We need a flat AC servo motor for one wrist axis of our small six-axis arm, delivered as a unit that service can swap in one go. It's 100 W at 200 V three-phase: 0.318 N m at 3,000 rpm, 0.955 N m peak, at up to 40 °C. It needs a 24 V brake that holds rated torque when power fails. The encoder must resolve 0.005 degrees and remember its turns with power off; the controller gives it 5 V, a 3.6 V battery and an RS-485 pair. We'll build 5,000 a year for at least three years, and I want it under €220 to make.

The motor itself must keep the standard 60 mm servo flange (50 mm pilot, 70 mm hole circle, 8 mm shaft ending 25 mm out), so it also fits our test rigs. The arm's face is 100 mm across, with a 60 mm ring standing 3 mm proud, four M5 on a 77 mm circle at -95, -25, 65 and 155 degrees, and a 6 mm dowel at -51 (anticlockwise from the cable side, seen from behind). The strain wave gear's two splines stay in the arm; you bring the wave generator. Its outer ring is 44 mm, 7 mm wide, 0.25 mm out of round each side, and starts 1 mm past the arm's face.

Keep it to 145 mm long without leads, and 1.6 kg. Cables leave on one side, with the rigid entries within 55 mm of the shaft axis. We must be able to grease the gear in place; only the grease point may overhang the arm's face. The shaft sees 78 N sideways and 49 N endways, and its bearings should last 20,000 hours at full speed. IP55, please.

# The design

**What the wrist asks of the shaft**

Rated power is 0.318 N m × 314 rad/s = 100 W. The worst radial case is 78 N at the middle of the wave generator, 33 mm in front of the front bearing's middle. With 36.5 mm between bearings, the front one carries 78 × 69.5 / 36.5 = 149 N and the rear one 71 N. The rear one also takes the 49 N thrust and the 30 N preload.

**A wide, short motor**

A 40 mm body would be slimmer. Torque goes with rotor diameter squared times length, so the same 15.4 mm stack would grow by (60/40)² to 35 mm. That adds 19 mm to a unit of 128 mm and breaks the 145 mm limit. I use a 60 mm square body with recessed corners, so that the flange screws go in from behind.

Five sections lie in a row: front bracket, stator frame, rear bracket, brake housing and encoder cover. A 90 mm front casting could bolt straight to the arm, but the motor would lose its standard flange. A separate 22 mm adapter joins the two hole patterns.

**Torque from a 15.4 mm stack**

The stator has 12 teeth and 44 sheets of 0.35 mm. Sixteen magnets lie on the rotor in two rows of eight. Cogging repeats every 15 degrees with 12 teeth and 8 poles, so a 7.5 degree offset between rows opposes its main wave. The rotor is 28.7 mm over its glass fibre band in a 29.4 mm bore, which leaves a 0.35 mm gap.

I estimate 0.40 N m/A. At 0.89 A that makes 0.36 N m in the gap for 0.318 at the shaft; at 2.8 A it makes 1.12 before saturation. Copper loss is 3 × 0.89² × 10.6 ohms = 25 W cold. The frame is shrunk over the stack to carry this heat out.

**Bearings and shaft**

A 6000 in front floats against a wave washer. A 608 at the rear is clamped and fixes the rotor's height, which the encoder needs. With about 3.3 kN of rating and an equivalent load near 175 N, the 608 lasts more than 30,000 h at 3,000 rpm. The front 6000, of 4.6 kN, lasts over 100,000 h. A thin 8 × 16 mm bearing of about 1.3 kN would last less than 5,000 h.

The shaft is 42CrMo4. In the 7.6 mm grinding relief at the front shoulder its bending stress is 78 N × 22 mm over 43 mm³, or 40 MPa, and it is much the same at the front keyway. Trebled for notches, that is 120 of some 300 MPa this steel endures. At peak torque the 3 mm key sees 0.955 N m / 4 mm = 239 N on 3 × 1.2 mm, or 66 MPa.

**A brake that holds without current**

Six springs press an armature on a friction disc, and the disc on an end plate. Each spring is shortened from 11 to 8.2 mm and gives about 6.6 N, 40 N in all. Two faces at friction 0.35 and a mean radius of 17.25 mm hold 2 × 0.35 × 40 × 0.01725 = 0.48 N m. One face would hold 0.24 and fail.

The magnet works over a 0.2 mm gap set by three graded spacers. The brake sits behind the motor as a unit that is built and tested on the bench. Its disc slides on a square hub with 0.06 mm of play, so the braked shaft can rock slightly.

**Position to 0.005 degrees**

Sixteen bits give 0.0055 degrees, just too coarse; 17 bits give 0.0027. A glass disc runs 0.5 mm under its detector, set by a shim. A ring magnet on the disc is for counting turns on battery power; the board's sensor, counter and RS-485 driver for this aren't in the model yet. Centring the disc within 0.003 mm at a 12.5 mm track radius leaves 0.014 degrees of slow error per turn. That affects accuracy, not resolution. A wall and a lip seal keep brake dust out.

**The gear side**

A C45 cam, 33.5 by 32.5 mm, carries a bought flexible bearing of 33 × 44 × 7 mm. One M4 screw clamps it through a front disc against a shim, which sets its height in the gear. The adapter is 6061: it weighs about 0.26 kg, where steel would add 0.5 kg and break the mass limit. A nipple in its rim feeds grease to the bore.

**Processes that suit 5,000 a year**

The cost aim rules out milling the housings from solid. Taking a die at €20,000, 15,000 castings carry €1.33 each. Both brackets, the brake housing and the cover are therefore die-cast A380, with about 1 degree of draft on most outer walls and 0.5 mm of stock on machined faces. The cover is used as cast and needs only drilling, tapping and paint.

The frame has one section all along, so it is sawn from 6063 extrusion and bored. The adapter is too thick to die-cast soundly and is turned from bar.

- Sheets, armature, brake plate and bearing retainer are stamped; armature and brake plate are then ground.
- Insulators, encoder base, outlet plate and hood are moulded in glass-filled PBT.
- Shaft, rotor core, yoke, spacers, sleeve, encoder hub, cam, front disc and shim are turned. The brake hub is sintered and the friction disc pressed.
- Gaskets and label are die-cut. Bearings, seals, magnets, plugs, glands and screws are bought.

**Two leads on one side**

Panel connectors with their mating halves stand some 40 mm tall, which would reach past 70 mm. A gland for the 6.5 mm power cable reaches 47.5 mm from the axis. The encoder cable leaves rearward from a low hood. Phase, brake and earth connections are made from outside, through a window under the outlet plate. The live pins end 2 mm from the rear bracket's spigot.

**Assembly and service**

The wound stator goes into the warm frame. Front bracket, rotor and rear bracket follow, held by four M3 ties. Then come the brake unit, housing, encoder, cover and hood, the power connections, and last the adapter and wave generator. Once the hood is unscrewed, the encoder cover lifts off over its plugged-in lead. The shaft seal comes out from the front, once wave generator and adapter are off. Four M5 bolts and two plugs free the unit for a swap. Two M6 jacking threads push the adapter off the arm; the one on the cable side lies partly under the gland, so its screw needs an angled key.

**Check against the brief**

- Rated and peak torque at 40 °C: to be tested, with winding temperature.
- Brake holding 0.318 N m: met by calculation at 0.48. Release when hot, at 21.6 V and a worn 0.3 mm gap, is estimated at 49 N against 39 N of springs; to be tested.
- Resolution: 0.0027 degrees by the disc; the board's circuit must be designed to show it. Turn memory: not met yet; its sensor and counter must be added to the board, then tested.
- Length 145 mm: met, 128. Cable entries 55 mm: met, 47.5.
- Mass 1.6 kg: the design figure is 1.2 kg, while a sum of the pieces comes nearer 1.4. Both pass; to be weighed.
- Shaft loads and 20,000 h: rating life met for both shaft bearings, at over 30,000 h. Their hot grease's life and the flexible bearing's are to be worked out, the latter also tested.
- Flange, arm face and wave generator fit: met, with pilot 50, circles 70 and 77, shaft end 25 out and ring 1 mm past the face. The adapter is 90 mm across, and apart from the leads only the nipple overhangs the arm's face.
- Greasing in place: nipple and passage are there; room for the grease gun beside the arm's face is to be tested. A common coupler needs 7.5 mm there and has 4.7, so the nipple must turn rearward.
- IP55: to be tested. The hood's gasket bridges the joint between housing and cover, so I would seal and watch that spot, and add a seal between adapter and arm, where none is drawn.
- €220: not costed; quotes must be summed. Die-cast housings, an as-cast cover, an extruded frame and standard bearings serve it.

Still open: the braked shaft rocks by an estimated 1.2 degrees, as disc and armature slide freely. The buyer must say how much is allowed; closer fits at hub and spacers would lessen it.

design.py (build123d, millimetres) builds the pieces and their assembly, and ends with product, the parts list, where each made piece names the folder of its shop programs. Its other words: bodies: what moves as one, the first standing still; joins: how the copies of a body hold; joints: a tree, each at 0 in the pose drawn; after: joints that move first; stops: copies that meet at the end of a range; springs: their two ends; cables: drawn only; order: each copy with the way it comes from, and how far; show: about six seconds of the product at work; stands: false if it is held, hung or bolted down; mounted: what a wall, door or bench holds; hosted: borne by the machine named in part_of; part_of: the larger machine; in_place: wound, tied or threaded where it sits; carries: the load of its use; yearly: how many are made in a year; spec: the ratings, loads, sizes and flows of such a product; drives: what moves each axis; tolerances: datums, sizes and fits that matter, by piece. Part 1 of 3:

FILE: design.py
"""Flat 100 W AC servo motor with holding brake and absolute encoder, on a robot's wrist adapter, with its wave generator.

The pieces are drawn about the shaft: z runs from the motor's flange face to the rear, +x is the outlet side, -y the label side.
"""
import math
from functools import cache

from build123d import *


# Body: five sections of one cross-shaped outline
SIDE, LOBE, LOBE_R = 60, 40, 1.5
FRAME_Z, REAR_Z, HOUSING_Z, COVER_Z = 12, 40, 48, 78
STOCK = 0.5  # on the machined faces of the castings
DRAFT, CORE_DRAFT = 1, 3
LEAD = 0.3  # lead-in chamfer
PLAY = 0.02  # off spigots and sliding seats
REGISTER_D, SPIGOT_H = 53, 2
PITCHES = {2: 0.4, 2.5: 0.45, 3: 0.5, 4: 0.7, 5: 0.8, 6: 1}
CLEAR = {2: 2.4, 2.5: 2.9, 3: 3.4, 4: 4.5, 5: 5.5, 6: 6.6}

# Flange and front bracket
FLANGE_SIDE, FLANGE_T, FLANGE_R = 60.4, 8, 3
PILOT_D, PILOT_H, FLANGE_PCD = 50, 3, 70  # the standard 60 mm servo flange
EAR_SINK_D, EAR_SEAT_Z = 8.8, 3
NOTCH_W, NOTCH_H, PRY_DEPTH = 6, 1, 2
FRONT_BEARING, FRONT_BEARING_Z = (10, 26, 8), 2.5  # 6000
SEAL, SEAL_STOP_D = (10, 18, 4), 14  # changed from the front
WAVE_Z, FRONT_HUB_Z, FRONT_HUB_D, FRONT_ROOM_D, FRONT_WEB_Z = 1.8, 9.8, 30.6, 51, 1.5
FRONT_HUB_TIP = (28.2, 7.5)  # coned from this height, to stay 1.6 from the coil heads
FRONT_REGISTER_D, FRONT_SPIGOT_H = 54.2, 1.8  # the stack passes through this register
TIE, TIE_THREAD, TIE_SINK = (25.3, 15.2), 7, (5.8, 2)

# Stator frame, rear bracket
FRAME_LOBE, FRAME_FILLET = 40.6, 2.5
REAR_SIDE, REAR_LOBE = 60.1, 38.8
REAR_SPIGOT_H = 1.5  # short, to stay clear of the live terminal pins
REAR_BEARING, REAR_BEARING_Z, REAR_LIP_D = (8, 22, 7), 39.5, 19  # 608
REAR_WEB_Z, REAR_HUB_D, REAR_ROOM_D, REAR_BOSS_Z = 45, 27, 50, 40.2
RETAINER_T, RETAINER_R, RETAINER_LUG_D = 1.21, 15.5, 6.5
BEARING_NIP = 0.2  # the ring stands so far out of its seat, and the retainer springs over it

# Terminal room: a window under the outlet plate, through frame and rear bracket
WINDOW_W, WINDOW_Z, WINDOW_R, WINDOW_X = 12.8, (35.4, 39.7, 42.8), 1.8, 22.5
BRAKE_WAY, BRAKE_WAY_AT, BRAKE_LEAD_AT, BRAKE_LEAD_D = (9, 5), (19, 3.9), (16.6, 3.9), 3
EARTH, EARTH_SEAT_X, EARTH_SEAT_D, EARTH_BOSS_X = (-1.7, 42.8), 26.5, 6.6, 21.4
PHASE_SOCKET_X, PHASE_PITCH = 20.7, 3.5  # set in, so that the live plug's open back stays clear of the bare earth lug

# Sockets: body, mouth, and how far the plug stands out
PHASE_SOCKET, BRAKE_SOCKET = ((5, 11, 3.1), (4, 9.8, 2.2), 2), ((7, 4.2, 8.5), (4, 3.2, 2), 3.5)
BOARD_SOCKET, LAMP_SOCKET, SOCKET_ROOF = ((4.2, 8, 2.9), (3, 6.8, 2), 2), ((4.2, 4, 2.9), (3, 2.8, 2), 2), 0.4

# Brake housing and encoder cover
HOUSING_LOBES, HOUSING_FILLET, HOUSING_PARTING = (40.4, 39.8), 5, 49.4
HOUSING_ROOM_D, HOUSING_WALL_Z, ENCODER_Z, HOUSING_END = 52.4, 72, 74.5, 77.4
HOUSING_SEAT_Z, HOUSING_SINK_D, HOUSING_BORE_D, HEAD_POCKET_D, HEAD_POCKET_Z = 72, 6, 7.5, 6.4, 66
DUST_SEAL, DUST_SEAL_Z = (6, 10, 2), 72.8  # shuts the brake off from the encoder
PRY_TOP_X, PRY_LEDGE_X = 12.5, -24
COVER_SIDE, COVER_LOBES, COVER_WALL = 59.2, (40, 39.6), 2
COVER_STEPS, COVER_LEVELS = (-11.5, 20), (93, 96.5, 90.5)
COVER_ROOM_D, COVER_SCREW, COVER_SEAT_Z, COVER_SINK_D = 53.6, (24.8, 14.6), 87, 5.2
LABEL, LABEL_Z, LABEL_T = (36, 21, 1.5), 26.5, 0.1

# Stator: 12 teeth
TEETH, STATOR_D, STATOR_BORE, STACK_Z, SHEET_T, SHEETS = 12, 54, 29.4, 14, 0.35, 44
TOOTH_W, TOOTH_TIP, SLOT_BOTTOM, SLOT_MOUTH = 3.4, 15.6, 23.3, 2
SHRINK_FIT, FRAME_GROWTH = 0.05, 0.04  # 114 MPa in the frame, whose bore grows by the second size; retaining compound holds the stack when hot
LINER_T, LINER_TIP, WEDGE_T = 0.2, 14.9, 0.25  # liner and wedge leave 2.5 of creepage at the stack's ends and 3.2 at the slot's mouth
CAP_D, CAP_T, CAP_WALL_H, CAP_LIP_H, CAP_LIP_W = 50, 2.5, 2.3, 1.8, 5.6
NEEDLE_LANE, COIL_HEADS = 1.4, (1.6, 2.7)
PIN_D, PIN_R, PIN_BOSS_D, PIN_Z, PIN_L, BOARD_POST_R = 1, 24.5, 2.65, 32, 4.5, 25.2
START_ANGLES, STAR_ANGLES, POST_ANGLES = (315, 285, 75), (165, 195, 225), (30, 120, 210, 300)  # the posts leave the rim free for the gate
RING_BOARD, RING_BOARD_Z = (31, 52.4, 1), 35.1
STACK_L = SHEETS * SHEET_T
STACK_END = STACK_Z + STACK_L

# Rotor: 8 poles in two rows
POLES, SKEW, MAGNET_ARC, MAGNET_T, MAGNET_EDGE, BAND_T = 8, 7.5, 42, 2.4, 0.8, 0.15
CORE_D, CORE_BORE, CORE_FIT, BEARING_FIT = 23.6, 12, 0.02, 0.005  # ground to IT5; bearing seats k5
SHAFT_D, SHAFT_TIP, SHOULDER_Z, COLLAR_D, NECK_D = 8, -25, -4.5, 14, 11
THREAD_Z, THREAD_END, THREAD_PITCH, TAIL_D, SHAFT_END = 66, 71.5, 1, 6, 80.3
RELIEF_W, RELIEF_DEPTH = 1.3, 0.2
KEY, KEY_DEPTH, HUB_KEY_DEPTH, KEY_PLACES = (3, 3, 6), 1.8, 1.4, (-10, 62.7)
ROTOR_ANGLE = 21

# Brake
YOKE_D, YOKE_BORE, YOKE_L, COIL_POCKET, COIL_DEPTH = 50, 17.2, 13, (25.6, 37.6), 11
POLE_RELIEF = 0.05  # the inner pole stands back, so that remanence can't hold the armature
BRAKE_R, BRAKE_GAP, ARMATURE_T, DISC_T, PLATE_T = 21.8, 0.2, 2.5, 2.5, 1.8  # the spacers are graded to hold the gap within 0.02
ARMATURE_D, ARMATURE_BORE, DISC_D, LINING_BORE, DISC_RELIEF, PLATE_D, PLATE_BORE = 49, YOKE_BORE, 38, 31, 0.3, 50.2, 28
SPACER_D, SPACER_SEAT, BRAKE_HOLE_D, PLATE_THREAD, HEAD_NOTCH_W = 4.5, (4.6, 1), 2.7, 5, 5.2
YOKE_PLAY, NOTCH_PLAY, SQUARE_PLAY, KEYWAY_PLAY = 0.1, 0.12, 0.06, 0.02  # the braked shaft has 1.2 degrees of backlash
SPRINGS, SPRING_D, SPRING_WIRE, SPRING_COILS, SPRING_FREE, SPRING_POCKET = 6, 3.6, 0.5, 9, 11, (4, 8)
HUB_AF, HUB_R, HUB_LEAD, HUB_LAND, HUB_Z, NUT_Z, SLEEVE_D = 13, 2.5, 0.5, 0.2, 59.5, 67, 11
DOWEL_D, DOWEL_FIT, DOWEL_CLEAR_D = 2.5, 0.01, 2.7  # ISO 2338 pins in brake and encoder
DOWEL_HOLE_D = DOWEL_D - DOWEL_FIT
YOKE_END = HOUSING_Z + YOKE_L
ARMATURE_Z = YOKE_END + BRAKE_GAP
DISC_Z = ARMATURE_Z + ARMATURE_T
PLATE_Z = DISC_Z + DISC_T
SPRING_Z = YOKE_END - SPRING_POCKET[1]

# Encoder
BASE_D, BASE_PLAY, BASE_T, BASE_BORE, POST_R, POST_D = 48, 0.2, 1.6, 11, 19, 5.8
GATE_FLAT = 0.6  # keeps the gate's stub off the base's seat
CODE_HUB_D, CODE_HUB_Z, CODE_FLANGE_D, CODE_Z, CODE_DISC, TURN_MAGNET = 9, 75.5, 16.6, 82, (30, 0.7), (13, 1.5)
CODE_FLANGE_Z, CODE_SEAT_Z, CODE_SINK_D = 77.3, 81.7, 4.8
CODE_PLAY = 0.3  # room to centre the disc by its track
HUB_SHIM = (3, 6, 0.2)  # chosen by gauging the shaft's end, to set the detector 0.5 over the disc; the pin keeps it in the hub
HUB_PIN, HUB_PIN_Z, HUB_PIN_R, TAIL_SLOT = (2, 6), 79.2, 2.2, (2.02, 2.1, 77.9)  # the slot's width, floor and end
TRACK_R, LAMP_D, LAMP_H, DETECTOR = 12.5, 4.6, 5, (6, 5, 2)
BOARD_D, BOARD_Z, BOARD_T, SOCKET_X, LAMP_SOCKET_Y = 46, 85.2, 1.2, 19.5, 18.4
BOARD_DOWEL_Z, BOARD_DOWEL_L = 70.8, 16

# Outlets
GASKET_T, GASKET_GAP, HOOD_GASKET_T, HOOD_GAP = 1.5, 1.2, 1.5, 1.15
GLAND_Z, GLAND_THREAD, GLAND_AF, GLAND_WASHER, GLAND_STUB = 36, (12, 1.5), 15, (12, 15, 0.8), (8.2, 5)  # EN 62444, M12
POWER_CABLE_D, POWER_SLEEVE_D = 6.5, 8  # protective sleeves cover the cable's two bends
OUTLET_W, OUTLET_Z, OUTLET_STEP_Z, OUTLET_LOW, OUTLET_T, OUTLET_BOSS_D = 23, (28, 51), 37.5, 3.1, 4.2, 15
OUTLET_SCREW_Y, OUTLET_SCREW_Z, OUTLET_SINK, OUTLET_THREAD = 8.5, (31, 45.4), (4.1, 1.9), 3.5  # four sunk screws round the window
SQUEEZE_STOP_D, OUTLET_STOP_D = 4.6, 4  # collars limit the gaskets' squeeze
HOOD, HOOD_Z, HOOD_CHAMFER, HOOD_WALL, HOOD_SCREW_Y, HOOD_SEAT = (11, 27, 9.7), 81.5, 3, 1.8, 11, 6.4
HOOD_CROWN, HOOD_NICK = 1, (1.6, 0.9)
LEAD_NOTCH, EDGING_T, HOOD_THREAD, HOOD_ROOM_H = (9, 6.7), 0.5, 4.6, 7.5
BUSH_D, BUSH_AT, BUSH_LIP, BUSH_SQUEEZE, SIGNAL_CABLE_D = 6, (2.5, 3.8), (7.2, 0.8), (0.4, 0.1), 4.6
FERRULE, FERRULE_FLANGE = (5.3, 3), (7, 0.6)
OUTLET_X = SIDE / 2 + GASKET_GAP
HOOD_X = COVER_SIDE / 2 - (HOOD_Z - COVER_Z) * math.tan(math.radians(DRAFT)) + HOOD_GAP

# Adapter; angles run from +x toward +y
ADAPTER_D, ADAPTER_T, RECESS_D, RECESS_STEP_D, RECESS_DEPTHS, ADAPTER_BORE = 90, 22, 60, 57, (3.4, 4), 38
BOLT_PCD, BOLT_ANGLES, JACK_ANGLES, DOWEL_ANGLE = 77, (-25, -95, 155, 65), (-12, 168), -51
DOWEL, SPOT_FACE = (6, 5), (9.2, 1)  # depths
JACK_THREAD = 10  # at the gear face only: M6 x 12 set screws drop in under the outlet and are turned with an angled key
ORING, ORING_GAP, GREASE_ROOM = (47, 1.5), 1.2, (45, -14)
NIPPLE_ANGLE, NIPPLE_Z, NIPPLE_ROLL, NIPPLE_FLAT, GREASE_D = -129, -16.5, -80, (9.5, 0.8), 2

# Wave generator
FLEX_BEARING, FLEX_Z, FLEX_RING, BALLS, BALL_D, OVAL = (33, 44, 7), -30, 1.1, 23, 4, 0.25
CAM_BOSS_D, CAM_BOSS_Z, CAM_NECK_D, CAM_END, CAM_SINK = 35, -16, 16, -6, (11.5, 5)  # neck and sink
FRONT_DISC_D, FRONT_DISC_T, FRONT_SINK_D, FRONT_SEAT_Z, PULLER_R, PULLER_D = 36.5, 1.5, 9.4, -27.6, 8.5, 4
SHIM_D = 12


def polar(radius, angle):
    return (radius * math.cos(math.radians(angle)), radius * math.sin(math.radians(angle)))


def corners(x, y):
    return [(x, y), (-x, y), (-x, -y), (x, -y)]


def lean(height, angle=CORE_DRAFT):
    return height * math.tan(math.radians(angle))


EARS = corners(*polar(FLANGE_PCD / 2, 45))
TIES, HOUSING_SCREWS, COVER_SCREWS = corners(*TIE), corners(*TIE[::-1]), corners(*COVER_SCREW)
RETAINER_ANGLES, BRAKE_ANGLES, SPACER_ANGLES, DOWEL_ANGLES = (60, 180, 300), (30, 150, 270), (90, 210, 330), (120, 240)
RETAINER_SCREWS = [polar(RETAINER_R, a) for a in RETAINER_ANGLES]
BRAKE_SCREWS, SPACERS = ([polar(BRAKE_R, a) for a in angles] for angles in (BRAKE_ANGLES, SPACER_ANGLES))
BRAKE_DOWEL = polar(BRAKE_R, DOWEL_ANGLES[0])
SPRING_PLACES = [polar(BRAKE_R, 360 / SPRINGS * k) for k in range(SPRINGS)]
POSTS, BOARD_DOWELS = ([polar(POST_R, a) for a in angles] for angles in (RETAINER_ANGLES, DOWEL_ANGLES))
FRAME_SCREWS, BRACKET_SCREWS = ([(y, z) for y in (OUTLET_SCREW_Y, -OUTLET_SCREW_Y)] for z in OUTLET_SCREW_Z)
OUTLET_SCREWS = FRAME_SCREWS + BRACKET_SCREWS
TOOTH_ANGLES = [360 / TEETH * (k + 0.5) for k in range(TEETH)]
PINS = [polar(PIN_R, a) for a in START_ANGLES + STAR_ANGLES]
PULLERS = [(0, PULLER_R), (0, -PULLER_R)]
UP = (Align.CENTER, Align.CENTER, Align.MIN)
DOWN = (Align.CENTER, Align.CENTER, Align.MAX)
THIN_WALL_SPARE = 1.5  # pitches drilled past a thread that ends blind in a wall


# Sketches and tools that several pieces share
def half_section(points):
    """A section for revolving: points are (diameter, z)."""
    with BuildSketch(Plane.XZ) as section:
        Polygon(*[(d / 2, z) for d, z in points], align=None)
    return section.sketch


def solid_section(points):
    return half_section([(0, points[0][1]), *points, (0, points[-1][1])])


def cross(z, side, flat, ledge, inner):
    """The body's outline: a square whose corners are recessed for the flange screws."""
    with BuildSketch(Plane.XY.offset(z)) as outline:
        Rectangle(flat, side)
        Rectangle(side, ledge)
        fillet(outline.vertices().filter_by(lambda v: max(abs(v.X), abs(v.Y)) < side / 2 - 1), inner)
        fillet(outline.vertices().filter_by(lambda v: max(abs(v.X), abs(v.Y)) > side / 2 - 0.1), LOBE_R)
    return outline.sketch


def drafted(sketch, height, angle=DRAFT):
    """The sketch extruded along z, narrowing by the angle (widening, if that is negative)."""
    neutral = Plane(sketch.faces()[0].center(), z_dir=(0, 0, math.copysign(1, height)))
    prisms = [Solid.extrude(face, (0, 0, height)) for face in sketch.faces()]
    return [prism.draft(prism.faces() - prism.faces().filter_by(Plane.XY), neutral, angle) for prism in prisms]


def level(edges, z):
    return edges.filter_by(Plane.XY).filter_by_position(Axis.Z, z - 0.01, z + 0.01)


def core_size(d):
    return d - PITCHES[d]


@cache
def drilled(d, depth):
    """A blind hole from z = 0 downward, with the drill's point."""
    with BuildPart() as hole:
        revolve(half_section([(0, 0), (d, 0), (d, -depth), (0, -depth - lean(d / 2, 20))]), Axis.Z)
    return hole.part


@cache
def tapped(d, thread, spare=3):
    """A blind tapped hole from z = 0 downward, drilled so many pitches deeper."""
    with BuildPart() as hole:
        add(drilled(core_size(d), thread + spare * PITCHES[d]))
        Cylinder(d / 2, thread, align=DOWN)
    return hole.part


def bush(bore, d, start, end, edge=LEAD):
    """Outside and inside lines of a plain ring with chamfered ends."""
    return ([(d - 2 * edge, start), (d, start + edge), (d, end - edge), (d - 2 * edge, end)],
            [(bore + 2 * edge, start), (bore, start + edge), (bore, end - edge), (bore + 2 * edge, end)])


def ring_section(outside, inside):
    return half_section(outside + inside[::-1])


# Adapter
ADAPTER_OUT = bush(0, ADAPTER_D, -ADAPTER_T, 0, 0.5)[0]
ADAPTER_FRONT = [(RECESS_D + 2 * LEAD, -ADAPTER_T), (RECESS_D, LEAD - ADAPTER_T), (RECESS_D, RECESS_DEPTHS[0] - ADAPTER_T),
                 *[(RECESS_STEP_D, depth - ADAPTER_T) for depth in RECESS_DEPTHS], (ADAPTER_BORE + 2 * LEAD, RECESS_DEPTHS[1] - ADAPTER_T), (ADAPTER_BORE, RECESS_DEPTHS[1] + LEAD - ADAPTER_T)]
ADAPTER_REAR = [(ADAPTER_BORE, GREASE_ROOM[1]), GREASE_ROOM, (GREASE_ROOM[0], -PILOT_H - ORING_GAP), (PILOT_D, -PILOT_H - ORING_GAP), (PILOT_D, -0.5), (PILOT_D + 1, 0)]
BOLTS, JACKS = ([polar(BOLT_PCD / 2, a) for a in angles] for angles in (BOLT_ANGLES, JACK_ANGLES))
DOWEL_AT = polar(BOLT_PCD / 2, DOWEL_ANGLE)
EAR_THREAD, NIPPLE_THREAD = 10.5, 6.5
NIPPLE_SEAT = Rot(0, 0, NIPPLE_ANGLE) * Pos(ADAPTER_D / 2 - NIPPLE_FLAT[1], 0, NIPPLE_Z) * Rot(0, 90, 0)


def make_adapter():
    with BuildPart() as adapter:
        revolve(ring_section(ADAPTER_OUT, ADAPTER_FRONT + ADAPTER_REAR), Axis.Z)
        with Locations(*BOLTS):
            CounterBoreHole(CLEAR[5] / 2, SPOT_FACE[0] / 2, SPOT_FACE[1])
        with Locations(*JACKS):
            CounterBoreHole(6 / 2, CLEAR[6] / 2, ADAPTER_T - JACK_THREAD)
        with Locations(*EARS):
            add(tapped(5, EAR_THREAD), mode=Mode.SUBTRACT)
        with Locations(Pos(*DOWEL_AT, -ADAPTER_T) * Rot(180, 0, 0)):
            add(drilled(DOWEL[0] - 0.2, DOWEL[1] + 0.6), mode=Mode.SUBTRACT)
            Cylinder(DOWEL[0] / 2, DOWEL[1], align=DOWN, mode=Mode.SUBTRACT)
        with Locations(*[(*p, -ADAPTER_T) for p in BOLTS]):
            Cone(CLEAR[5] / 2 + LEAD, CLEAR[5] / 2, LEAD, align=UP, mode=Mode.SUBTRACT)
        with Locations(*[(*p, -ADAPTER_T) for p in (*JACKS, DOWEL_AT)]):
            Cone(DOWEL[0] / 2 + LEAD, DOWEL[0] / 2, LEAD, align=UP, mode=Mode.SUBTRACT)
        with Locations(NIPPLE_SEAT):  # grease runs from the nipple into the bore
            Cylinder(NIPPLE_FLAT[0] / 2, 2, align=UP, mode=Mode.SUBTRACT)
            add(tapped(6, NIPPLE_THREAD), mode=Mode.SUBTRACT)
            Cylinder(GREASE_D / 2, (ADAPTER_D - ADAPTER_BORE) / 2 + 1, align=DOWN, mode=Mode.SUBTRACT)
    return adapter.part


# Front bracket
FRONT_PILOT = [(PILOT_D - PLAY - 2 * LEAD, -PILOT_H), (PILOT_D - PLAY, LEAD - PILOT_H), (PILOT_D - PLAY, 0)]
FRONT_END = FRAME_Z + FRONT_SPIGOT_H
FRONT_SPIGOT = [(FRONT_REGISTER_D - PLAY, FRAME_Z), (FRONT_REGISTER_D - PLAY, FRONT_END - LEAD), (FRONT_REGISTER_D - PLAY - 2 * LEAD, FRONT_END)]
SEAL_END = SEAL[2] - PILOT_H
SEAL_SEAT = [(SEAL[1] + 2 * LEAD, -PILOT_H), (SEAL[1], LEAD - PILOT_H), (SEAL[1], SEAL_END), (SEAL_STOP_D, SEAL_END)]
FRONT_BORES = [(SEAL_STOP_D, WAVE_Z), (FRONT_BEARING[1], WAVE_Z), (FRONT_BEARING[1], FRONT_HUB_Z - LEAD), (FRONT_BEARING[1] + 2 * LEAD, FRONT_HUB_Z)]
FAR = 100  # a diameter outside of every casting


@cache
def front_bracket_casting():
    top = FRONT_END + STOCK
    with BuildPart() as casting:
        with BuildSketch(Plane.XY.offset(-STOCK), mode=Mode.PRIVATE) as flange:
            RectangleRounded(FLANGE_SIDE, FLANGE_SIDE, FLANGE_R)
        add(drafted(flange.sketch, FLANGE_T + STOCK))
        add(drafted(cross(-STOCK, FLANGE_SIDE, LOBE, LOBE, FRAME_FILLET + 0.5), FRAME_Z + 2 * STOCK))
        revolve(solid_section([(PILOT_D + 2 * STOCK, -PILOT_H - STOCK), (PILOT_D + 2 * STOCK + 0.3, -STOCK)]), Axis.Z)
        revolve(solid_section([(FRONT_REGISTER_D + 2 * STOCK + 0.2, FRAME_Z + STOCK), (FRONT_REGISTER_D + 2 * STOCK, top)]), Axis.Z)
        with BuildSketch(Plane.XZ) as room:  # for the coil heads
            Polygon((0, top), (FRONT_ROOM_D / 2, top), (FRONT_ROOM_D / 2 - lean(top - 5), 5), (FRONT_ROOM_D / 2 - 3.5, FRONT_WEB_Z),
                    (FRONT_HUB_D / 2 + lean(FRONT_HUB_TIP[1] - FRONT_WEB_Z), FRONT_WEB_Z), (FRONT_HUB_D / 2, FRONT_HUB_TIP[1]), (FRONT_HUB_TIP[0] / 2, FRONT_HUB_Z + STOCK),
                    (0, FRONT_HUB_Z + STOCK), align=None)
            fillet(room.vertices().filter_by(lambda v: v.Y < FLANGE_T), 1.5)
        revolve(axis=Axis.Z, mode=Mode.SUBTRACT)
        revolve(solid_section([(SEAL[1] - 0.8, -PILOT_H - STOCK), (SEAL[1] - 1.3, SEAL_END - STOCK), (SEAL_STOP_D - 1.2, SEAL_END - STOCK), (SEAL_STOP_D - 1, WAVE_Z + STOCK),
                               (FRONT_BEARING[1] - 1.5, WAVE_Z + STOCK), (FRONT_BEARING[1] - 0.6, FRONT_HUB_Z + STOCK)]), Axis.Z, mode=Mode.SUBTRACT)
        with Locations(*[(*p, -STOCK) for p in EARS]):
            Cone(2.2, 2.45, EAR_SEAT_Z + 2 * STOCK, align=UP, mode=Mode.SUBTRACT)
        with Locations(*[(*p, EAR_SEAT_Z + STOCK) for p in EARS]):
            Cone(3.8, 4.1, FLANGE_T - EAR_SEAT_Z - STOCK, align=UP, mode=Mode.SUBTRACT)
        with BuildSketch(Plane.XY.offset(FRAME_Z - NOTCH_H), mode=Mode.PRIVATE) as notch:  # to pry the bracket off
            with Locations((0, -SIDE / 2)):
                RectangleRounded(NOTCH_W, 2 * PRY_DEPTH, 0.8)
        add(drafted(notch.sketch, NOTCH_H + STOCK, -CORE_DRAFT), mode=Mode.SUBTRACT)
    return casting.part


def make_front_bracket():
    with BuildPart() as bracket:
        add(front_bracket_casting())
        revolve(half_section([*SEAL_SEAT, *FRONT_BORES, (FRONT_ROOM_D - 2, FRONT_HUB_Z), (FRONT_ROOM_D - 2, FRONT_END), *FRONT_SPIGOT[::-1],
                              (FAR, FRAME_Z), (FAR, 0), *FRONT_PILOT[::-1]]), Axis.Z, mode=Mode.INTERSECT)
        with Locations(*[(*p, FLANGE_T) for p in EARS]):
            CounterBoreHole(CLEAR[5] / 2, EAR_SINK_D / 2, FLANGE_T - EAR_SEAT_Z)
        with Locations(*[(*p, FRAME_Z) for p in TIES]):
            add(tapped(3, TIE_THREAD), mode=Mode.SUBTRACT)
    return bracket.part


# Stator frame
FRAME_BORE = [(FRONT_REGISTER_D + 2 * LEAD, FRAME_Z), (FRONT_REGISTER_D, FRAME_Z + LEAD), (FRONT_REGISTER_D, FRONT_END), (STATOR_D, STACK_Z), (STATOR_D, STACK_END),
              (REGISTER_D, STACK_END), (REGISTER_D, REAR_Z - LEAD), (REGISTER_D + 2 * LEAD, REAR_Z)]


def frame_profile():
    """The extruded section: a closed ring, which bears the shrink fit evenly."""
    with BuildSketch() as profile:
        add(cross(0, SIDE, LOBE, FRAME_LOBE, FRAME_FILLET))
        Circle(REGISTER_D / 2 - STOCK, mode=Mode.SUBTRACT)
    return profile.sketch


def frame_window():
    """The notch in the frame's rear end, seen along the shaft."""
    with BuildSketch() as notch:
        with Locations((REGISTER_D / 2, 0)):
            RectangleRounded(20, WINDOW_W, 4.5)
    return notch.sketch


def make_stator_frame():
    with BuildPart() as frame:
        extrude(Pos(0, 0, FRAME_Z) * frame_profile(), REAR_Z - FRAME_Z)
        revolve(solid_section(FRAME_BORE), Axis.Z, mode=Mode.SUBTRACT)
        with Locations(*[(*p, REAR_Z) for p in TIES]):
            Hole(CLEAR[3] / 2)
        extrude(Pos(0, 0, WINDOW_Z[0]) * frame_window(), REAR_Z - WINDOW_Z[0], mode=Mode.SUBTRACT)
        with Locations(*[Pos(SIDE / 2, *p) * Rot(0, 90, 0) for p in FRAME_SCREWS]):
            add(tapped(2, OUTLET_THREAD, THIN_WALL_SPARE), mode=Mode.SUBTRACT)
    return frame.part


# Rear bracket
REAR_LIP_Z, REAR_HUB_Z = REAR_BEARING_Z + REAR_BEARING[2], REAR_BEARING_Z + BEARING_NIP
REAR_NOSE_Z = REAR_Z - REAR_SPIGOT_H
REAR_SPIGOT = [(REGISTER_D - PLAY - 2 * LEAD, REAR_NOSE_Z), (REGISTER_D - PLAY, REAR_NOSE_Z + LEAD), (REGISTER_D - PLAY, REAR_Z)]
REAR_BORES = [(REAR_BEARING[1] + 2 * LEAD, REAR_HUB_Z), (REAR_BEARING[1], REAR_HUB_Z + LEAD), (REAR_BEARING[1], REAR_LIP_Z), (REAR_LIP_D, REAR_LIP_Z), (REAR_LIP_D, HOUSING_Z)]
HOUSING_SPIGOT = [(REGISTER_D - PLAY, HOUSING_Z), (REGISTER_D - PLAY, HOUSING_Z + SPIGOT_H - LEAD), (REGISTER_D - PLAY - 2 * LEAD, HOUSING_Z + SPIGOT_H)]
YOKE_SEAT = [(YOKE_D, HOUSING_Z), (YOKE_D, HOUSING_Z + SPIGOT_H - LEAD), (YOKE_D + 2 * LEAD, HOUSING_Z + SPIGOT_H)]


def bracket_window():
    """The way for the phase and brake plugs, seen from the outlet's side."""
    with BuildSketch() as way:
        with Locations((0, WINDOW_Z[0])):
            Rectangle(WINDOW_W, WINDOW_Z[1] - WINDOW_Z[0], align=(Align.CENTER, Align.MIN))
        with Locations((BRAKE_WAY_AT[1], WINDOW_Z[0])):
            Rectangle(BRAKE_WAY[1], WINDOW_Z[2] - WINDOW_Z[0], align=(Align.CENTER, Align.MIN))
        fillet(way.vertices().filter_by(lambda v: abs(v.X) > WINDOW_W / 2 - 0.1 or v.Y > WINDOW_Z[2] - 0.1), WINDOW_R)
    return way.sketch


def earth_seat():
    """A bare spot face for the earth lug, open toward the gland."""
    with BuildSketch() as seat:
        SlotCenterPoint((EARTH[0], REAR_Z), EARTH, EARTH_SEAT_D)
    return seat.sketch


def brake_way():
    """The brake's socket reaches through this to the window."""
    with BuildSketch() as way:
        with Locations(BRAKE_WAY_AT):
            RectangleRounded(*BRAKE_WAY, WINDOW_R)
    return way.sketch


@cache
def rear_bracket_casting():
    parting, face, nose = REAR_Z - STOCK, HOUSING_Z + STOCK, REAR_NOSE_Z - STOCK
    with BuildPart() as casting:
        add(drafted(cross(parting, REAR_SIDE, LOBE, REAR_LOBE, FRAME_FILLET + 0.5), face - parting))
        revolve(solid_section([(REGISTER_D + 2 * STOCK, nose), (REGISTER_D + 2 * STOCK + 0.2, parting)]), Axis.Z)
        revolve(half_section([(REGISTER_D + 2 * STOCK + 0.2, face), (REGISTER_D + 2 * STOCK, face + SPIGOT_H), (YOKE_D - 2 * STOCK, face + SPIGOT_H), (YOKE_D - 2 * STOCK - 0.3, face)]), Axis.Z)
        revolve(solid_section([(REAR_ROOM_D, nose), (REAR_ROOM_D - 2 * lean(REAR_WEB_Z - nose), REAR_WEB_Z - 1), (REAR_ROOM_D - 3, REAR_WEB_Z)]), Axis.Z, mode=Mode.SUBTRACT)
        with BuildSketch(Plane.XY.offset(REAR_WEB_Z), mode=Mode.PRIVATE) as hub:  # bearing hub with the retainer's bosses
            Circle(REAR_HUB_D / 2 + 0.3)
            with Locations(*RETAINER_SCREWS):
                Circle(3.1)
            fillet(hub.vertices().filter_by(lambda v: math.hypot(v.X, v.Y) < REAR_HUB_D / 2 + 1 and abs(v.Y) > 1), 1)
        add(drafted(hub.sketch, REAR_HUB_Z - STOCK - REAR_WEB_Z, CORE_DRAFT))
        with BuildSketch(Plane.XY.offset(REAR_WEB_Z + 1), mode=Mode.PRIVATE) as bosses:  # for the brake and earth screws
            with Locations(*[Location(polar(BRAKE_R + 1, a), a) for a in BRAKE_ANGLES]):
                SlotCenterToCenter(2, 6)
            with Locations((EARTH_BOSS_X, EARTH[0])):
                Rectangle(5, 9, align=(Align.MIN, Align.CENTER))
        add(drafted(bosses.sketch, REAR_BOSS_Z - REAR_WEB_Z - 1, CORE_DRAFT))
        fillet(level(casting.edges(), REAR_WEB_Z), 0.6)
        revolve(solid_section([(REAR_BEARING[1] - 0.6, REAR_HUB_Z - STOCK), (REAR_BEARING[1] - 1.4, REAR_LIP_Z - STOCK), (REAR_LIP_D - 0.9, REAR_LIP_Z - STOCK), (REAR_LIP_D - 1.2, face)]), Axis.Z, mode=Mode.SUBTRACT)
    return casting.part


def make_rear_bracket():
    with BuildPart() as bracket:
        add(rear_bracket_casting())
        revolve(half_section([*REAR_BORES, *YOKE_SEAT, *HOUSING_SPIGOT[::-1], (FAR, HOUSING_Z), (FAR, REAR_Z), *REAR_SPIGOT[::-1],
                              (REAR_ROOM_D - 2, REAR_NOSE_Z), (REAR_ROOM_D - 2, REAR_HUB_Z)]), Axis.Z, mode=Mode.INTERSECT)
        with Locations(*[(*p, HOUSING_Z) for p in TIES]):
            CounterBoreHole(CLEAR[3] / 2, TIE_SINK[0] / 2, TIE_SINK[1])
        with Locations(*HOUSING_SCREWS):
            Hole(3 / 2)
        with Locations(*RETAINER_SCREWS, *BRAKE_SCREWS):
            Hole(2.5 / 2)
        with Locations(BRAKE_DOWEL):
            Hole(DOWEL_HOLE_D / 2)
        extrude(Pos(0, 0, HOUSING_Z) * brake_way(), REAR_HUB_Z - HOUSING_Z, mode=Mode.SUBTRACT)
        extrude(Plane.YZ.offset(WINDOW_X) * bracket_window(), SIDE, mode=Mode.SUBTRACT)
        extrude(Plane.YZ.offset(EARTH_SEAT_X) * earth_seat(), SIDE, mode=Mode.SUBTRACT)
        with Locations(Pos(EARTH_SEAT_X, *EARTH) * Rot(0, 90, 0)):
            Cylinder(3 / 2, EARTH_SEAT_X - EARTH_BOSS_X + 1, align=DOWN, mode=Mode.SUBTRACT)
        with Locations(*[Pos(REAR_SIDE / 2, *p) * Rot(0, 90, 0) for p in BRACKET_SCREWS]):
            add(tapped(2, OUTLET_THREAD), mode=Mode.SUBTRACT)
    return bracket.part


def make_bearing_retainer():
    with BuildPart() as retainer:
        with BuildSketch() as outline:
            Circle(REAR_HUB_D / 2)
            with Locations(*RETAINER_SCREWS):
                Circle(RETAINER_LUG_D / 2)
            fillet(outline.vertices().filter_by(lambda v: math.hypot(v.X, v.Y) < REAR_HUB_D / 2 + 1 and abs(v.Y) > 1), 1.5)
            Circle(REAR_LIP_D / 2, mode=Mode.SUBTRACT)
            with Locations(*RETAINER_SCREWS):
                Circle(CLEAR[2.5] / 2, mode=Mode.SUBTRACT)
        extrude(amount=RETAINER_T)
    return retainer.part


# Brake housing
HOUSING_REGISTER = [(REGISTER_D + 2 * LEAD, HOUSING_Z), (REGISTER_D, HOUSING_Z + LEAD), (REGISTER_D, HOUSING_Z + SPIGOT_H + 0.5), (HOUSING_ROOM_D - 1, HOUSING_Z + SPIGOT_H + 0.5)]
DUST_SEAT = [(HOUSING_BORE_D, DUST_SEAL_Z), (DUST_SEAL[1], DUST_SEAL_Z), (DUST_SEAL[1], ENCODER_Z - LEAD), (DUST_SEAL[1] + 2 * LEAD, ENCODER_Z)]
ENCODER_SEAT = [(BASE_D, ENCODER_Z), (BASE_D, HOUSING_END - LEAD), (BASE_D + 2 * LEAD, HOUSING_END)]
COVER_THREAD, POST_BOSS_Z = 7.5, 70


@cache
def brake_housing_casting():
    nose, end = HOUSING_Z - STOCK, HOUSING_END + STOCK
    with BuildPart() as casting:
        outline = cross(HOUSING_PARTING, SIDE, *HOUSING_LOBES, HOUSING_FILLET)
        add(drafted(outline, nose - HOUSING_PARTING, 12))
        with BuildSketch(Plane.XY.offset(HOUSING_PARTING)):  # pry slots
            with Locations((PRY_TOP_X, PRY_DEPTH - SIDE / 2)):
                Rectangle(10, 5, align=(Align.MIN, Align.MAX))
            with Locations((LOBE / 2 - PRY_DEPTH / 2, -LOBE / 2 - 3)):
                Rectangle(4, 8, align=(Align.MIN, Align.MAX))
            with Locations((PRY_LEDGE_X, PRY_DEPTH / 2 - LOBE / 2)):
                Rectangle(8, 4, align=(Align.MAX, Align.MAX))
        extrude(amount=nose - HOUSING_PARTING, mode=Mode.SUBTRACT)
        add(drafted(outline, end - HOUSING_PARTING, 0.9))
        with BuildSketch(Plane.XZ) as room:  # for the brake
            Polygon((0, nose), (HOUSING_ROOM_D / 2, nose), (HOUSING_ROOM_D / 2 - lean(HOUSING_WALL_Z - nose, 2), HOUSING_WALL_Z), (0, HOUSING_WALL_Z), align=None)
            fillet(room.vertices().group_by(Axis.Y)[-1].sort_by(Axis.X)[-1], 1.5)
        revolve(axis=Axis.Z, mode=Mode.SUBTRACT)
        with Locations(*[(*p, nose) for p in TIES]):  # pockets over the tie screws
            Cone(HEAD_POCKET_D / 2, HEAD_POCKET_D / 2 - lean(HEAD_POCKET_Z - nose, 2), HEAD_POCKET_Z - nose, align=UP, mode=Mode.SUBTRACT)
        with BuildSketch(Plane.XY.offset(nose), mode=Mode.PRIVATE) as necks:
            with Locations(*[Location(p, math.degrees(math.atan2(p[1], p[0]))) for p in TIES]):
                Rectangle(7, HEAD_POCKET_D - 0.6, align=(Align.MAX, Align.CENTER))
        add(drafted(necks.sketch, HEAD_POCKET_Z - nose, 2), mode=Mode.SUBTRACT)
        with Locations(*[(*p, HOUSING_WALL_Z) for p in POSTS + BOARD_DOWELS]):
            Cone(2.8, 3, HOUSING_WALL_Z - POST_BOSS_Z, align=DOWN)
        fillet(level(casting.edges(), HOUSING_WALL_Z).sort_by(SortBy.RADIUS)[:len(POSTS + BOARD_DOWELS)], 0.8)
        revolve(solid_section([(BASE_D - 1.3, ENCODER_Z + STOCK), (BASE_D - 0.9, end)]), Axis.Z, mode=Mode.SUBTRACT)
        with Locations(*[(*p, end) for p in HOUSING_SCREWS]):
            Cone(HOUSING_SINK_D / 2 - 0.6, HOUSING_SINK_D / 2 - 0.3, end - HOUSING_SEAT_Z - STOCK, align=DOWN, mode=Mode.SUBTRACT)
    return casting.part


def make_brake_housing():
    with BuildPart() as housing:
        add(brake_housing_casting())
        revolve(half_section([*HOUSING_REGISTER, (BASE_D, POST_BOSS_Z - 5), (HOUSING_BORE_D, POST_BOSS_Z - 5), *DUST_SEAT, *ENCODER_SEAT,
                              (FAR, HOUSING_END), (FAR, HOUSING_Z)]), Axis.Z, mode=Mode.INTERSECT)
        with Locations(*[(*p, HOUSING_END) for p in HOUSING_SCREWS]):
            CounterBoreHole(CLEAR[3] / 2, HOUSING_SINK_D / 2, HOUSING_END - HOUSING_SEAT_Z)
        with Locations(*[(*p, HOUSING_END) for p in COVER_SCREWS]):
            add(tapped(2.5, COVER_THREAD), mode=Mode.SUBTRACT)
        with Locations(*[(*p, ENCODER_Z) for p in POSTS]):
            Hole(2.5 / 2)
        with Locations(*[(*p, ENCODER_Z) for p in BOARD_DOWELS]):
            Hole(DOWEL_HOLE_D / 2)
    return housing.part


# Encoder cover
HOOD_SCREWS = [(y, HOOD_Z) for y in (HOOD_SCREW_Y, -HOOD_SCREW_Y)]


def stepped_top(inset):
    """What lies above the cover's three levels, or above its ceiling."""
    (left, right), (low, high, lowest) = COVER_STEPS, [z - inset for z in COVER_LEVELS]
    left, right = left + inset, right - inset
    with BuildSketch(Plane.XZ) as top:
        Polygon((-SIDE, low), (left - lean(high - low), low), (left, high), (right - lean(high - lowest), high), (right, lowest), (SIDE, lowest), (SIDE, high + 5), (-SIDE, high + 5), align=None)
        fillet(top.vertices().filter_by(lambda v: abs(v.X) < SIDE / 2), 1)
    return top.sketch


COVER_H, LOBE_CORE, COVER_BOSS_D = max(COVER_LEVELS) + 1 - COVER_Z, (5.4, 10), 7.2  # cores and bosses


@cache
def cover_room():
    with BuildPart() as room:
        with Locations((0, 0, COVER_Z)):
            Cone(COVER_ROOM_D / 2, COVER_ROOM_D / 2 - lean(COVER_H, 2.5), COVER_H, align=UP)
        extrude(stepped_top(COVER_WALL), SIDE, both=True, mode=Mode.SUBTRACT)
        with Locations(*[(*p, COVER_Z) for p in HOUSING_SCREWS]):
            Cone(LOBE_CORE[0] / 2, LOBE_CORE[0] / 2 - lean(LOBE_CORE[1]), LOBE_CORE[1], align=UP)
        with BuildSketch(Plane.XY.offset(COVER_Z), mode=Mode.PRIVATE) as necks:
            with Locations(*[Location(p, math.degrees(math.atan2(p[1], p[0]))) for p in HOUSING_SCREWS]):
                Rectangle(6, LOBE_CORE[0] - 0.4, align=(Align.MAX, Align.CENTER))
        add(drafted(necks.sketch, LOBE_CORE[1], CORE_DRAFT))
        with Locations(*[(*p, COVER_Z) for p in COVER_SCREWS]):
            Cone(COVER_BOSS_D / 2, COVER_BOSS_D / 2 + lean(COVER_H), COVER_H, align=UP, mode=Mode.SUBTRACT)
        with Locations(*[(COVER_SCREW[0] + 1, y, COVER_Z) for y, _ in HOOD_SCREWS]):  # the hood's screws end blind in these
            Cone(2.6, 2.6 + lean(COVER_H), COVER_H, align=UP, mode=Mode.SUBTRACT)
        fillet(room.edges().filter_by(lambda e: e.bounding_box().min.Z > min(COVER_LEVELS) - COVER_WALL - 0.1 and e.geom_type != GeomType.LINE), 0.8)
    return room.part


def lead_notch(x, grow=0):
    """Open to the rim, so that the cover lifts off over the plugged-in lead."""
    with BuildSketch(Plane.YZ.offset(x)) as notch:
        with Locations((0, COVER_Z)):
            Trapezoid(LEAD_NOTCH[0] + 2 * grow, LEAD_NOTCH[1] + grow, 90 - CORE_DRAFT, align=(Align.CENTER, Align.MIN))
        fillet(notch.vertices().group_by(Axis.Y)[-1], 1.5 + grow)
    return notch.sketch


def collar(height, d=SQUEEZE_STOP_D):
    """Stands from z = 0 downward through a gasket, round a screw."""
    with BuildPart() as foot:
        Cone(d / 2 - lean(height), d / 2, height, align=DOWN)
    return foot.part


@cache
def cover_casting():
    with BuildPart() as casting:
        add(drafted(cross(COVER_Z, COVER_SIDE, *COVER_LOBES, HOUSING_FILLET), COVER_H))
        extrude(stepped_top(0), SIDE, both=True, mode=Mode.SUBTRACT)
        fillet(casting.edges().filter_by(lambda e: e.center().Z > min(COVER_LEVELS) - 0.1 and math.hypot(e.center().X, e.center().Y) > SIDE / 2 - 5), 0.8)
        add(cover_room(), mode=Mode.SUBTRACT)
        extrude(lead_notch(BOARD_D / 2), SIDE, mode=Mode.SUBTRACT)
        with Locations(*[(*p, COVER_Z) for p in COVER_SCREWS]):
            add(collar(COVER_Z - HOUSING_END))
        with Locations(*[(*p, COVER_SEAT_Z) for p in COVER_SCREWS]):
            Cone(COVER_SINK_D / 2, COVER_SINK_D / 2 + lean(7), 7, align=UP, mode=Mode.SUBTRACT)
    return casting.part


def make_encoder_cover():
    with BuildPart() as cover:
        add(cover_casting())
        with Locations(*[(*p, COVER_SEAT_Z) for p in COVER_SCREWS]):
            Hole(CLEAR[2.5] / 2)
        with Locations(*[Pos(COVER_SIDE / 2, *p) * Rot(0, 90, 0) for p in HOOD_SCREWS]):
            add(tapped(2, HOOD_THREAD, THIN_WALL_SPARE), mode=Mode.SUBTRACT)
    return cover.part


def make_notch_edging():
    inside, outside = COVER_ROOM_D / 2 - 0.6, COVER_SIDE / 2
    with BuildPart() as edging:
        extrude(lead_notch(inside), outside - inside)
        extrude(lead_notch(outside, EDGING_T), EDGING_T)
        extrude(lead_notch(inside, -EDGING_T), SIDE, mode=Mode.SUBTRACT)
    return edging.part


COVER_GASKET_T = 0.8  # squeezed to 0.6


def make_cover_gasket():
    with BuildPart() as gasket:
        with BuildSketch():
            add(cross(0, COVER_SIDE, *[w - 0.8 for w in COVER_LOBES], HOUSING_FILLET))
            Circle(BASE_D / 2, mode=Mode.SUBTRACT)
            with Locations(*COVER_SCREWS):
                Circle(SQUEEZE_STOP_D / 2 + 0.2, mode=Mode.SUBTRACT)
        extrude(amount=COVER_GASKET_T)
    return gasket.part


def make_label():
    with BuildPart() as label:
        with BuildSketch():
            RectangleRounded(*LABEL)
        extrude(amount=LABEL_T)
    return label.part


# Stator
HALF_PITCH = math.pi / TEETH


def by_tooth(along, across):
    """A point in the slot about +x, measured along the tooth on its +y side and across from that tooth's middle."""
    return (along * math.cos(HALF_PITCH) + across * math.sin(HALF_PITCH), along * math.sin(HALF_PITCH) - across * math.cos(HALF_PITCH))


def on_tip(along, y):
    """The point of that slot which lies so far along the tooth, and y from the slot's middle."""
    return ((along - y * math.sin(HALF_PITCH)) / math.cos(HALF_PITCH), y)


def mirrored(points):
    return points + [(x, -y) for x, y in points[::-1] if y]


def slot_line(start, inset=0):
    """The slot's wall, from x = start in its mouth round to the other side."""
    tip, bottom, flank, mouth = TOOTH_TIP + inset, SLOT_BOTTOM - inset, TOOTH_W / 2 + inset, SLOT_MOUTH / 2 - inset
    return mirrored([(start, mouth), on_tip(tip, mouth), by_tooth(tip, flank), by_tooth(bottom, flank), on_tip(bottom, 0)])


SLOT = slot_line(STATOR_BORE / 2 - 1)
COIL_X = (TOOTH_TIP + LINER_T + WEDGE_T, SLOT_BOTTOM - LINER_T)


def toothed(outside):
    with BuildSketch() as sheet:
        Circle(outside / 2)
        Circle(STATOR_BORE / 2, mode=Mode.SUBTRACT)
        with PolarLocations(0, TEETH):
            Polygon(*SLOT[::-1], align=None, mode=Mode.SUBTRACT)
    return sheet.sketch


def make_lamination():
    with BuildPart() as lamination:
        extrude(toothed(STATOR_D + SHRINK_FIT), SHEET_T)
    return lamination.part


def make_front_insulator():
    with BuildPart() as insulator:
        extrude(toothed(CAP_D), CAP_T)
        with BuildSketch(Plane.XY.offset(CAP_T)):  # the coils lie between the rim and the lips
            Circle(CAP_D / 2)
            RegularPolygon(SLOT_BOTTOM, TEETH, major_radius=False, mode=Mode.SUBTRACT)
        extrude(amount=CAP_WALL_H)
        with BuildSketch(Plane.XY.offset(CAP_T)):
            with PolarLocations(TOOTH_TIP, TEETH, TOOTH_ANGLES[0]):
                Rectangle(2, CAP_LIP_W, align=(Align.MAX, Align.CENTER))
            Circle(STATOR_BORE / 2, mode=Mode.SUBTRACT)
        extrude(amount=CAP_LIP_H)
    return insulator.part


def make_rear_insulator():
    with BuildPart() as insulator:
        add(make_front_insulator())
        with Locations(*PINS):
            Cylinder(PIN_BOSS_D / 2, CAP_T + CAP_WALL_H, align=UP)
        with Locations(*[polar(BOARD_POST_R, a) for a in POST_ANGLES]):  # the ring board lies on these
            Cone(1, 0.9, RING_BOARD_Z - STACK_END, align=UP)
        with Locations(*[(*p, PIN_Z - STACK_END) for p in PINS]):  # the pins are moulded in
            add(make_terminal_pin(), mode=Mode.SUBTRACT)
    return insulator.part


def make_slot_liner():
    """Lines the slot and its mouth, and runs on through both insulators."""
    with BuildPart() as liner:
        with BuildSketch():
            Polygon(*slot_line(LINER_TIP)[::-1], *slot_line(LINER_TIP, LINER_T), align=None)
        extrude(amount=STACK_L / 2 + CAP_T, both=True)
    return liner.part


def make_slot_wedge():
    """Folded to a T: its wings close the mouth over the liner, its leg parts the two phases in the slot."""
    under, flank = TOOTH_TIP + LINER_T, TOOTH_W / 2 + LINER_T
    with BuildPart() as wedge:
        with BuildSketch():
            Polygon(*mirrored([on_tip(COIL_X[1] - LINER_T, WEDGE_T), on_tip(COIL_X[0], WEDGE_T), by_tooth(COIL_X[0], flank), by_tooth(under, flank), on_tip(under, 0)]), align=None)
        extrude(amount=STACK_L / 2 + CAP_T, both=True)
    return wedge.part


def make_frame_liner():
    """Insulates the pins and the ring board from the frame."""
    with BuildPart() as liner:
        add(make_ring(REGISTER_D - 2 * LINER_T, REGISTER_D, REAR_NOSE_Z - STACK_END))
        extrude(Pos(0, 0, WINDOW_Z[0] - STACK_END) * frame_window(), REAR_Z - WINDOW_Z[0], mode=Mode.SUBTRACT)
    return liner.part


def make_coil():
    """150 turns round the tooth on +x, laid by a needle: they fill 72 % of their room, and make 10.6 ohms a phase."""
    with BuildPart() as coil:
        for x, head in zip(COIL_X, COIL_HEADS):
            with BuildSketch(Plane.YZ.offset(x)):
                RectangleRounded(2 * x * math.tan(HALF_PITCH) - NEEDLE_LANE / math.cos(HALF_PITCH), STACK_L + 2 * (CAP_T + head), head)
        loft()
        Box(STATOR_D, TOOTH_W + 2 * LINER_T, STACK_L + 2 * CAP_T, mode=Mode.SUBTRACT)
    return coil.part


def make_terminal_pin():
    with BuildPart() as pin:
        Cylinder(PIN_D / 2, PIN_L, align=UP)
        chamfer(pin.edges().filter_by(GeomType.CIRCLE), 0.15)
    return pin.part


PAD_HOLE_D = 1.15

def make_ring_board():
    with BuildPart() as board:
        with BuildSketch():
            Circle(RING_BOARD[1] / 2)
            Circle(RING_BOARD[0] / 2, mode=Mode.SUBTRACT)
            with Locations(*PINS):
                Circle(PAD_HOLE_D / 2, mode=Mode.SUBTRACT)
        extrude(amount=RING_BOARD[2])
    return board.part


# Rotor
COLLAR_Z = FRONT_BEARING_Z + FRONT_BEARING[2]
NOSE_D, SLIP_D, CORE_SEAT_D, TAIL_SEAT_D = SHAFT_D - PLAY / 2, SHAFT_D - PLAY, CORE_BORE + CORE_FIT, TAIL_D - PLAY / 2
FRONT_SEAT_D, REAR_SEAT_D = FRONT_BEARING[0] + BEARING_FIT, REAR_BEARING[0] + BEARING_FIT
SHAFT_FRONT = [(NOSE_D - 1, SHAFT_TIP), (NOSE_D, SHAFT_TIP + 0.5), (NOSE_D, SHOULDER_Z), (FRONT_BEARING[0] - 0.8, SHOULDER_Z), (FRONT_SEAT_D, SHOULDER_Z + 1),
               (FRONT_SEAT_D, COLLAR_Z), (COLLAR_D - 2 * LEAD, COLLAR_Z), (COLLAR_D, COLLAR_Z + LEAD)]
SHAFT_REAR = [(COLLAR_D, STACK_Z), (CORE_SEAT_D, STACK_Z), (CORE_SEAT_D, STACK_END), (NECK_D, STACK_END + 1.5), (NECK_D, REAR_BEARING_Z), (REAR_SEAT_D, REAR_BEARING_Z),
              (REAR_SEAT_D, REAR_LIP_Z), (SLIP_D, REAR_LIP_Z), (SLIP_D, THREAD_Z), (SHAFT_D, THREAD_Z), (SHAFT_D, THREAD_END - 0.6), (SHAFT_D - 1.2, THREAD_END),
              (TAIL_SEAT_D, THREAD_END), (TAIL_SEAT_D, SHAFT_END - LEAD), (TAIL_SEAT_D - 2 * LEAD, SHAFT_END)]
RELIEFS = [(SHAFT_D, SHOULDER_Z - RELIEF_W), (FRONT_BEARING[0], COLLAR_Z - RELIEF_W), (CORE_BORE, STACK_Z), (SHAFT_D, REAR_BEARING_Z), (TAIL_D, THREAD_END)]
NOSE_THREAD, TAIL_THREAD = 7.5, 5.7


def tail_slot():
    """The encoder hub's pin enters here."""
    with BuildSketch() as slot:
        with Locations((0, SHAFT_END)):
            SlotOverall(2 * (SHAFT_END - TAIL_SLOT[2]), TAIL_SLOT[0], rotation=90)
    return slot.sketch


def make_shaft():
    with BuildPart() as shaft:
        revolve(solid_section(SHAFT_FRONT + SHAFT_REAR), Axis.Z)
        for d, z in RELIEFS:  # for the grinding wheel
            revolve(ring_section([(d + 0.2, z), (d + 0.2, z + RELIEF_W)], [(d - 2 * RELIEF_DEPTH, z), (d - 2 * RELIEF_DEPTH, z + RELIEF_W)]), Axis.Z, mode=Mode.SUBTRACT)
        with BuildSketch(Plane.YZ.offset(SHAFT_D / 2 - KEY_DEPTH)):
            with Locations(*[(0, z) for z in KEY_PLACES]):
                SlotOverall(KEY[2], KEY[0], rotation=90)
        extrude(amount=KEY[1], mode=Mode.SUBTRACT)
        extrude(Plane.YZ.offset(TAIL_SLOT[1]) * tail_slot(), TAIL_D, mode=Mode.SUBTRACT)
        with Locations(Pos(0, 0, SHAFT_TIP) * Rot(180, 0, 0)):
            add(tapped(4, NOSE_THREAD), mode=Mode.SUBTRACT)
        with Locations((0, 0, SHAFT_END)):
            add(tapped(2.5, TAIL_THREAD), mode=Mode.SUBTRACT)
    return shaft.part


def make_key():
    with BuildPart() as key:
        with BuildSketch(Plane.YZ):
            SlotOverall(KEY[2], KEY[0], rotation=90)
        extrude(amount=KEY[1])
    return key.part


ROTOR_CORE = bush(CORE_BORE, CORE_D, STACK_Z, STACK_END)


def make_rotor_core():
    with BuildPart() as core:
        revolve(ring_section(*ROTOR_CORE), Axis.Z)
    return core.part


def make_magnet():
    seat, half = CORE_D / 2, MAGNET_ARC / 2
    with BuildPart() as magnet:
        with BuildSketch():
            with BuildLine():
                inner = ThreePointArc(polar(seat, -half), (seat, 0), polar(seat, half))
                crown = ThreePointArc(polar(seat + MAGNET_EDGE, -half), (seat + MAGNET_T, 0), polar(seat + MAGNET_EDGE, half))
                Line(inner @ 0, crown @ 0)
                Line(inner @ 1, crown @ 1)
            make_face()
        extrude(amount=STACK_L / 2)
    return magnet.part


def make_ring(bore, d, height):
    with BuildPart() as ring:
        Cylinder(d / 2, height, align=UP)
        Hole(bore / 2)
    return ring.part


def make_magnet_band():
    return make_ring(CORE_D + 2 * MAGNET_T, CORE_D + 2 * (MAGNET_T + BAND_T), STACK_L)


def make_inner_ring(bore, d, width):
    with BuildPart() as ring:
        revolve(ring_section(*bush(bore, bore + 0.32 * (d - bore), 0, width)), Axis.Z)
    return ring.part


def make_outer_ring(bore, d, width):
    with BuildPart() as ring:
        revolve(ring_section(*bush(bore + 0.36 * (d - bore), d, 0, width)), Axis.Z)
    return ring.part


def make_wave_washer():
    """Three waves, higher than their room: they preload the floating bearing."""
    strip, preload = 0.25, 0.2
    rise = (FRONT_BEARING_Z - WAVE_Z + preload - strip) / 2
    rims = [Edge.make_spline([Vector(*polar(r, a), rise * (1 + math.cos(math.radians(3 * a)))) for a in range(0, 360, 15)], periodic=True) for r in (10.5, FRONT_BEARING[1] / 2 - 0.2)]
    with BuildPart() as washer:
        add(Solid.extrude(Face.make_surface_from_curves(*rims), (0, 0, strip)))
    return washer.part


def make_shaft_seal():
    bore, d, width = SEAL
    with BuildPart() as seal:
        revolve(half_section([(d - 2 * LEAD, 0), (d, LEAD), (d, width), (bore + 1.5, width), (bore, width - 0.2), (bore, width - 0.6), (bore + 1, width - 1.5),
                              (bore, 1.1), (bore, 0.7), (bore + 1, 0.2), (bore + 2.5, 0.2), (bore + 3, width - 1.2), (d - 2.4, width - 1.2), (d - 2.4, 0)]), Axis.Z)
    return seal.part


def make_dust_seal():
    """Its one lip points to the brake."""
    bore, d, width = DUST_SEAL
    with BuildPart() as seal:
        revolve(half_section([(d - 2 * LEAD, 0), (d, LEAD), (d, width), (bore + 1, width), (bore, 0.9), (bore, 0.5), (bore + 0.8, 0.4),
                              (bore + 1.6, width - 0.7), (d - 1.6, width - 0.7), (d - 1.6, 0)]), Axis.Z)
    return seal.part


# Brake: built, gauged and tried on the bench, and fitted as one unit
INNER_POLE_Z = YOKE_END - POLE_RELIEF
POLE_STEP = [(COIL_POCKET[0] + 1, INNER_POLE_Z), (COIL_POCKET[0] + 2, YOKE_END)]  # it lies within the coil's pocket
YOKE = (bush(0, YOKE_D - YOKE_PLAY, HOUSING_Z, YOKE_END)[0], bush(YOKE_BORE, YOKE_D, HOUSING_Z, INNER_POLE_Z)[1] + POLE_STEP)
SPACER_Z = YOKE_END - SPACER_SEAT[1]
BRAKE_SPACER = bush(BRAKE_HOLE_D, SPACER_D, 0, PLATE_Z - SPACER_Z, 0.2)
BRAKE_SLEEVE = bush(SHAFT_D + 0.1, SLEEVE_D, REAR_LIP_Z, HUB_Z, 0.2)


def make_brake_yoke():
    with BuildPart() as yoke:
        revolve(ring_section(*YOKE), Axis.Z)
        with BuildSketch(Plane.XY.offset(YOKE_END)):
            Circle(COIL_POCKET[1] / 2)
            Circle(COIL_POCKET[0] / 2, mode=Mode.SUBTRACT)
        extrude(amount=-COIL_DEPTH, mode=Mode.SUBTRACT)
        with Locations(*[(*p, SPRING_Z) for p in SPRING_PLACES]):
            Cylinder(SPRING_POCKET[0] / 2, SPRING_POCKET[1], align=UP, mode=Mode.SUBTRACT)
        with Locations(*[(*p, SPACER_Z) for p in SPACERS]):
            Cylinder(SPACER_SEAT[0] / 2, SPACER_SEAT[1], align=UP, mode=Mode.SUBTRACT)
            add(tapped(2.5, PLATE_THREAD), mode=Mode.SUBTRACT)
        with Locations(*BRAKE_SCREWS, BRAKE_DOWEL):
            Hole(BRAKE_HOLE_D / 2)
        with Locations(BRAKE_LEAD_AT):
            Hole(BRAKE_LEAD_D / 2)
    return yoke.part


def make_brake_coil():
    return make_ring(COIL_POCKET[0] + 0.2, COIL_POCKET[1] - 0.2, COIL_DEPTH - 0.3)


def make_lead_sleeve():
    return make_ring(BRAKE_LEAD_D - 0.7, BRAKE_LEAD_D - 0.1, YOKE_L - COIL_DEPTH)


def make_brake_spring():
    """The room that its coils take as fitted."""
    return make_ring(SPRING_D - 2 * SPRING_WIRE, SPRING_D, ARMATURE_Z - SPRING_Z)


def rim_notches(angles, width):
    """Round-ended notches from the brake's screw circle to the rim."""
    with BuildSketch() as notches:
        with PolarLocations(BRAKE_R + 2, len(angles), angles[0]):
            SlotCenterToCenter(4, width)
    return notches.sketch


def make_armature():
    with BuildPart() as armature:
        with BuildSketch():
            Circle(ARMATURE_D / 2)
            Circle(ARMATURE_BORE / 2, mode=Mode.SUBTRACT)
            add(rim_notches(SPACER_ANGLES, SPACER_D + NOTCH_PLAY), mode=Mode.SUBTRACT)  # the spacers guide it and take its torque
            add(rim_notches(BRAKE_ANGLES, HEAD_NOTCH_W), mode=Mode.SUBTRACT)
        extrude(amount=ARMATURE_T)
    return armature.part


def hub_square(grow=0):
    with BuildSketch() as square:
        RectangleRounded(HUB_AF + 2 * grow, HUB_AF + 2 * grow, HUB_R + grow, rotation=45)
    return square.sketch


def friction_blank(stock=0):
    """Only its rim rubs, on both faces; its square hole is cored small."""
    web, rim = [(0, DISC_RELIEF), (LINING_BORE - 2 * DISC_RELIEF, DISC_RELIEF)], [(LINING_BORE + 2 * stock, -stock), (DISC_D, -stock)]
    with BuildPart() as blank:
        revolve(half_section(web + rim + [(d, DISC_T - z) for d, z in (web + rim)[::-1]]), Axis.Z)
        extrude(hub_square(SQUARE_PLAY / 2 - stock), DISC_T, mode=Mode.SUBTRACT)
    return blank.part
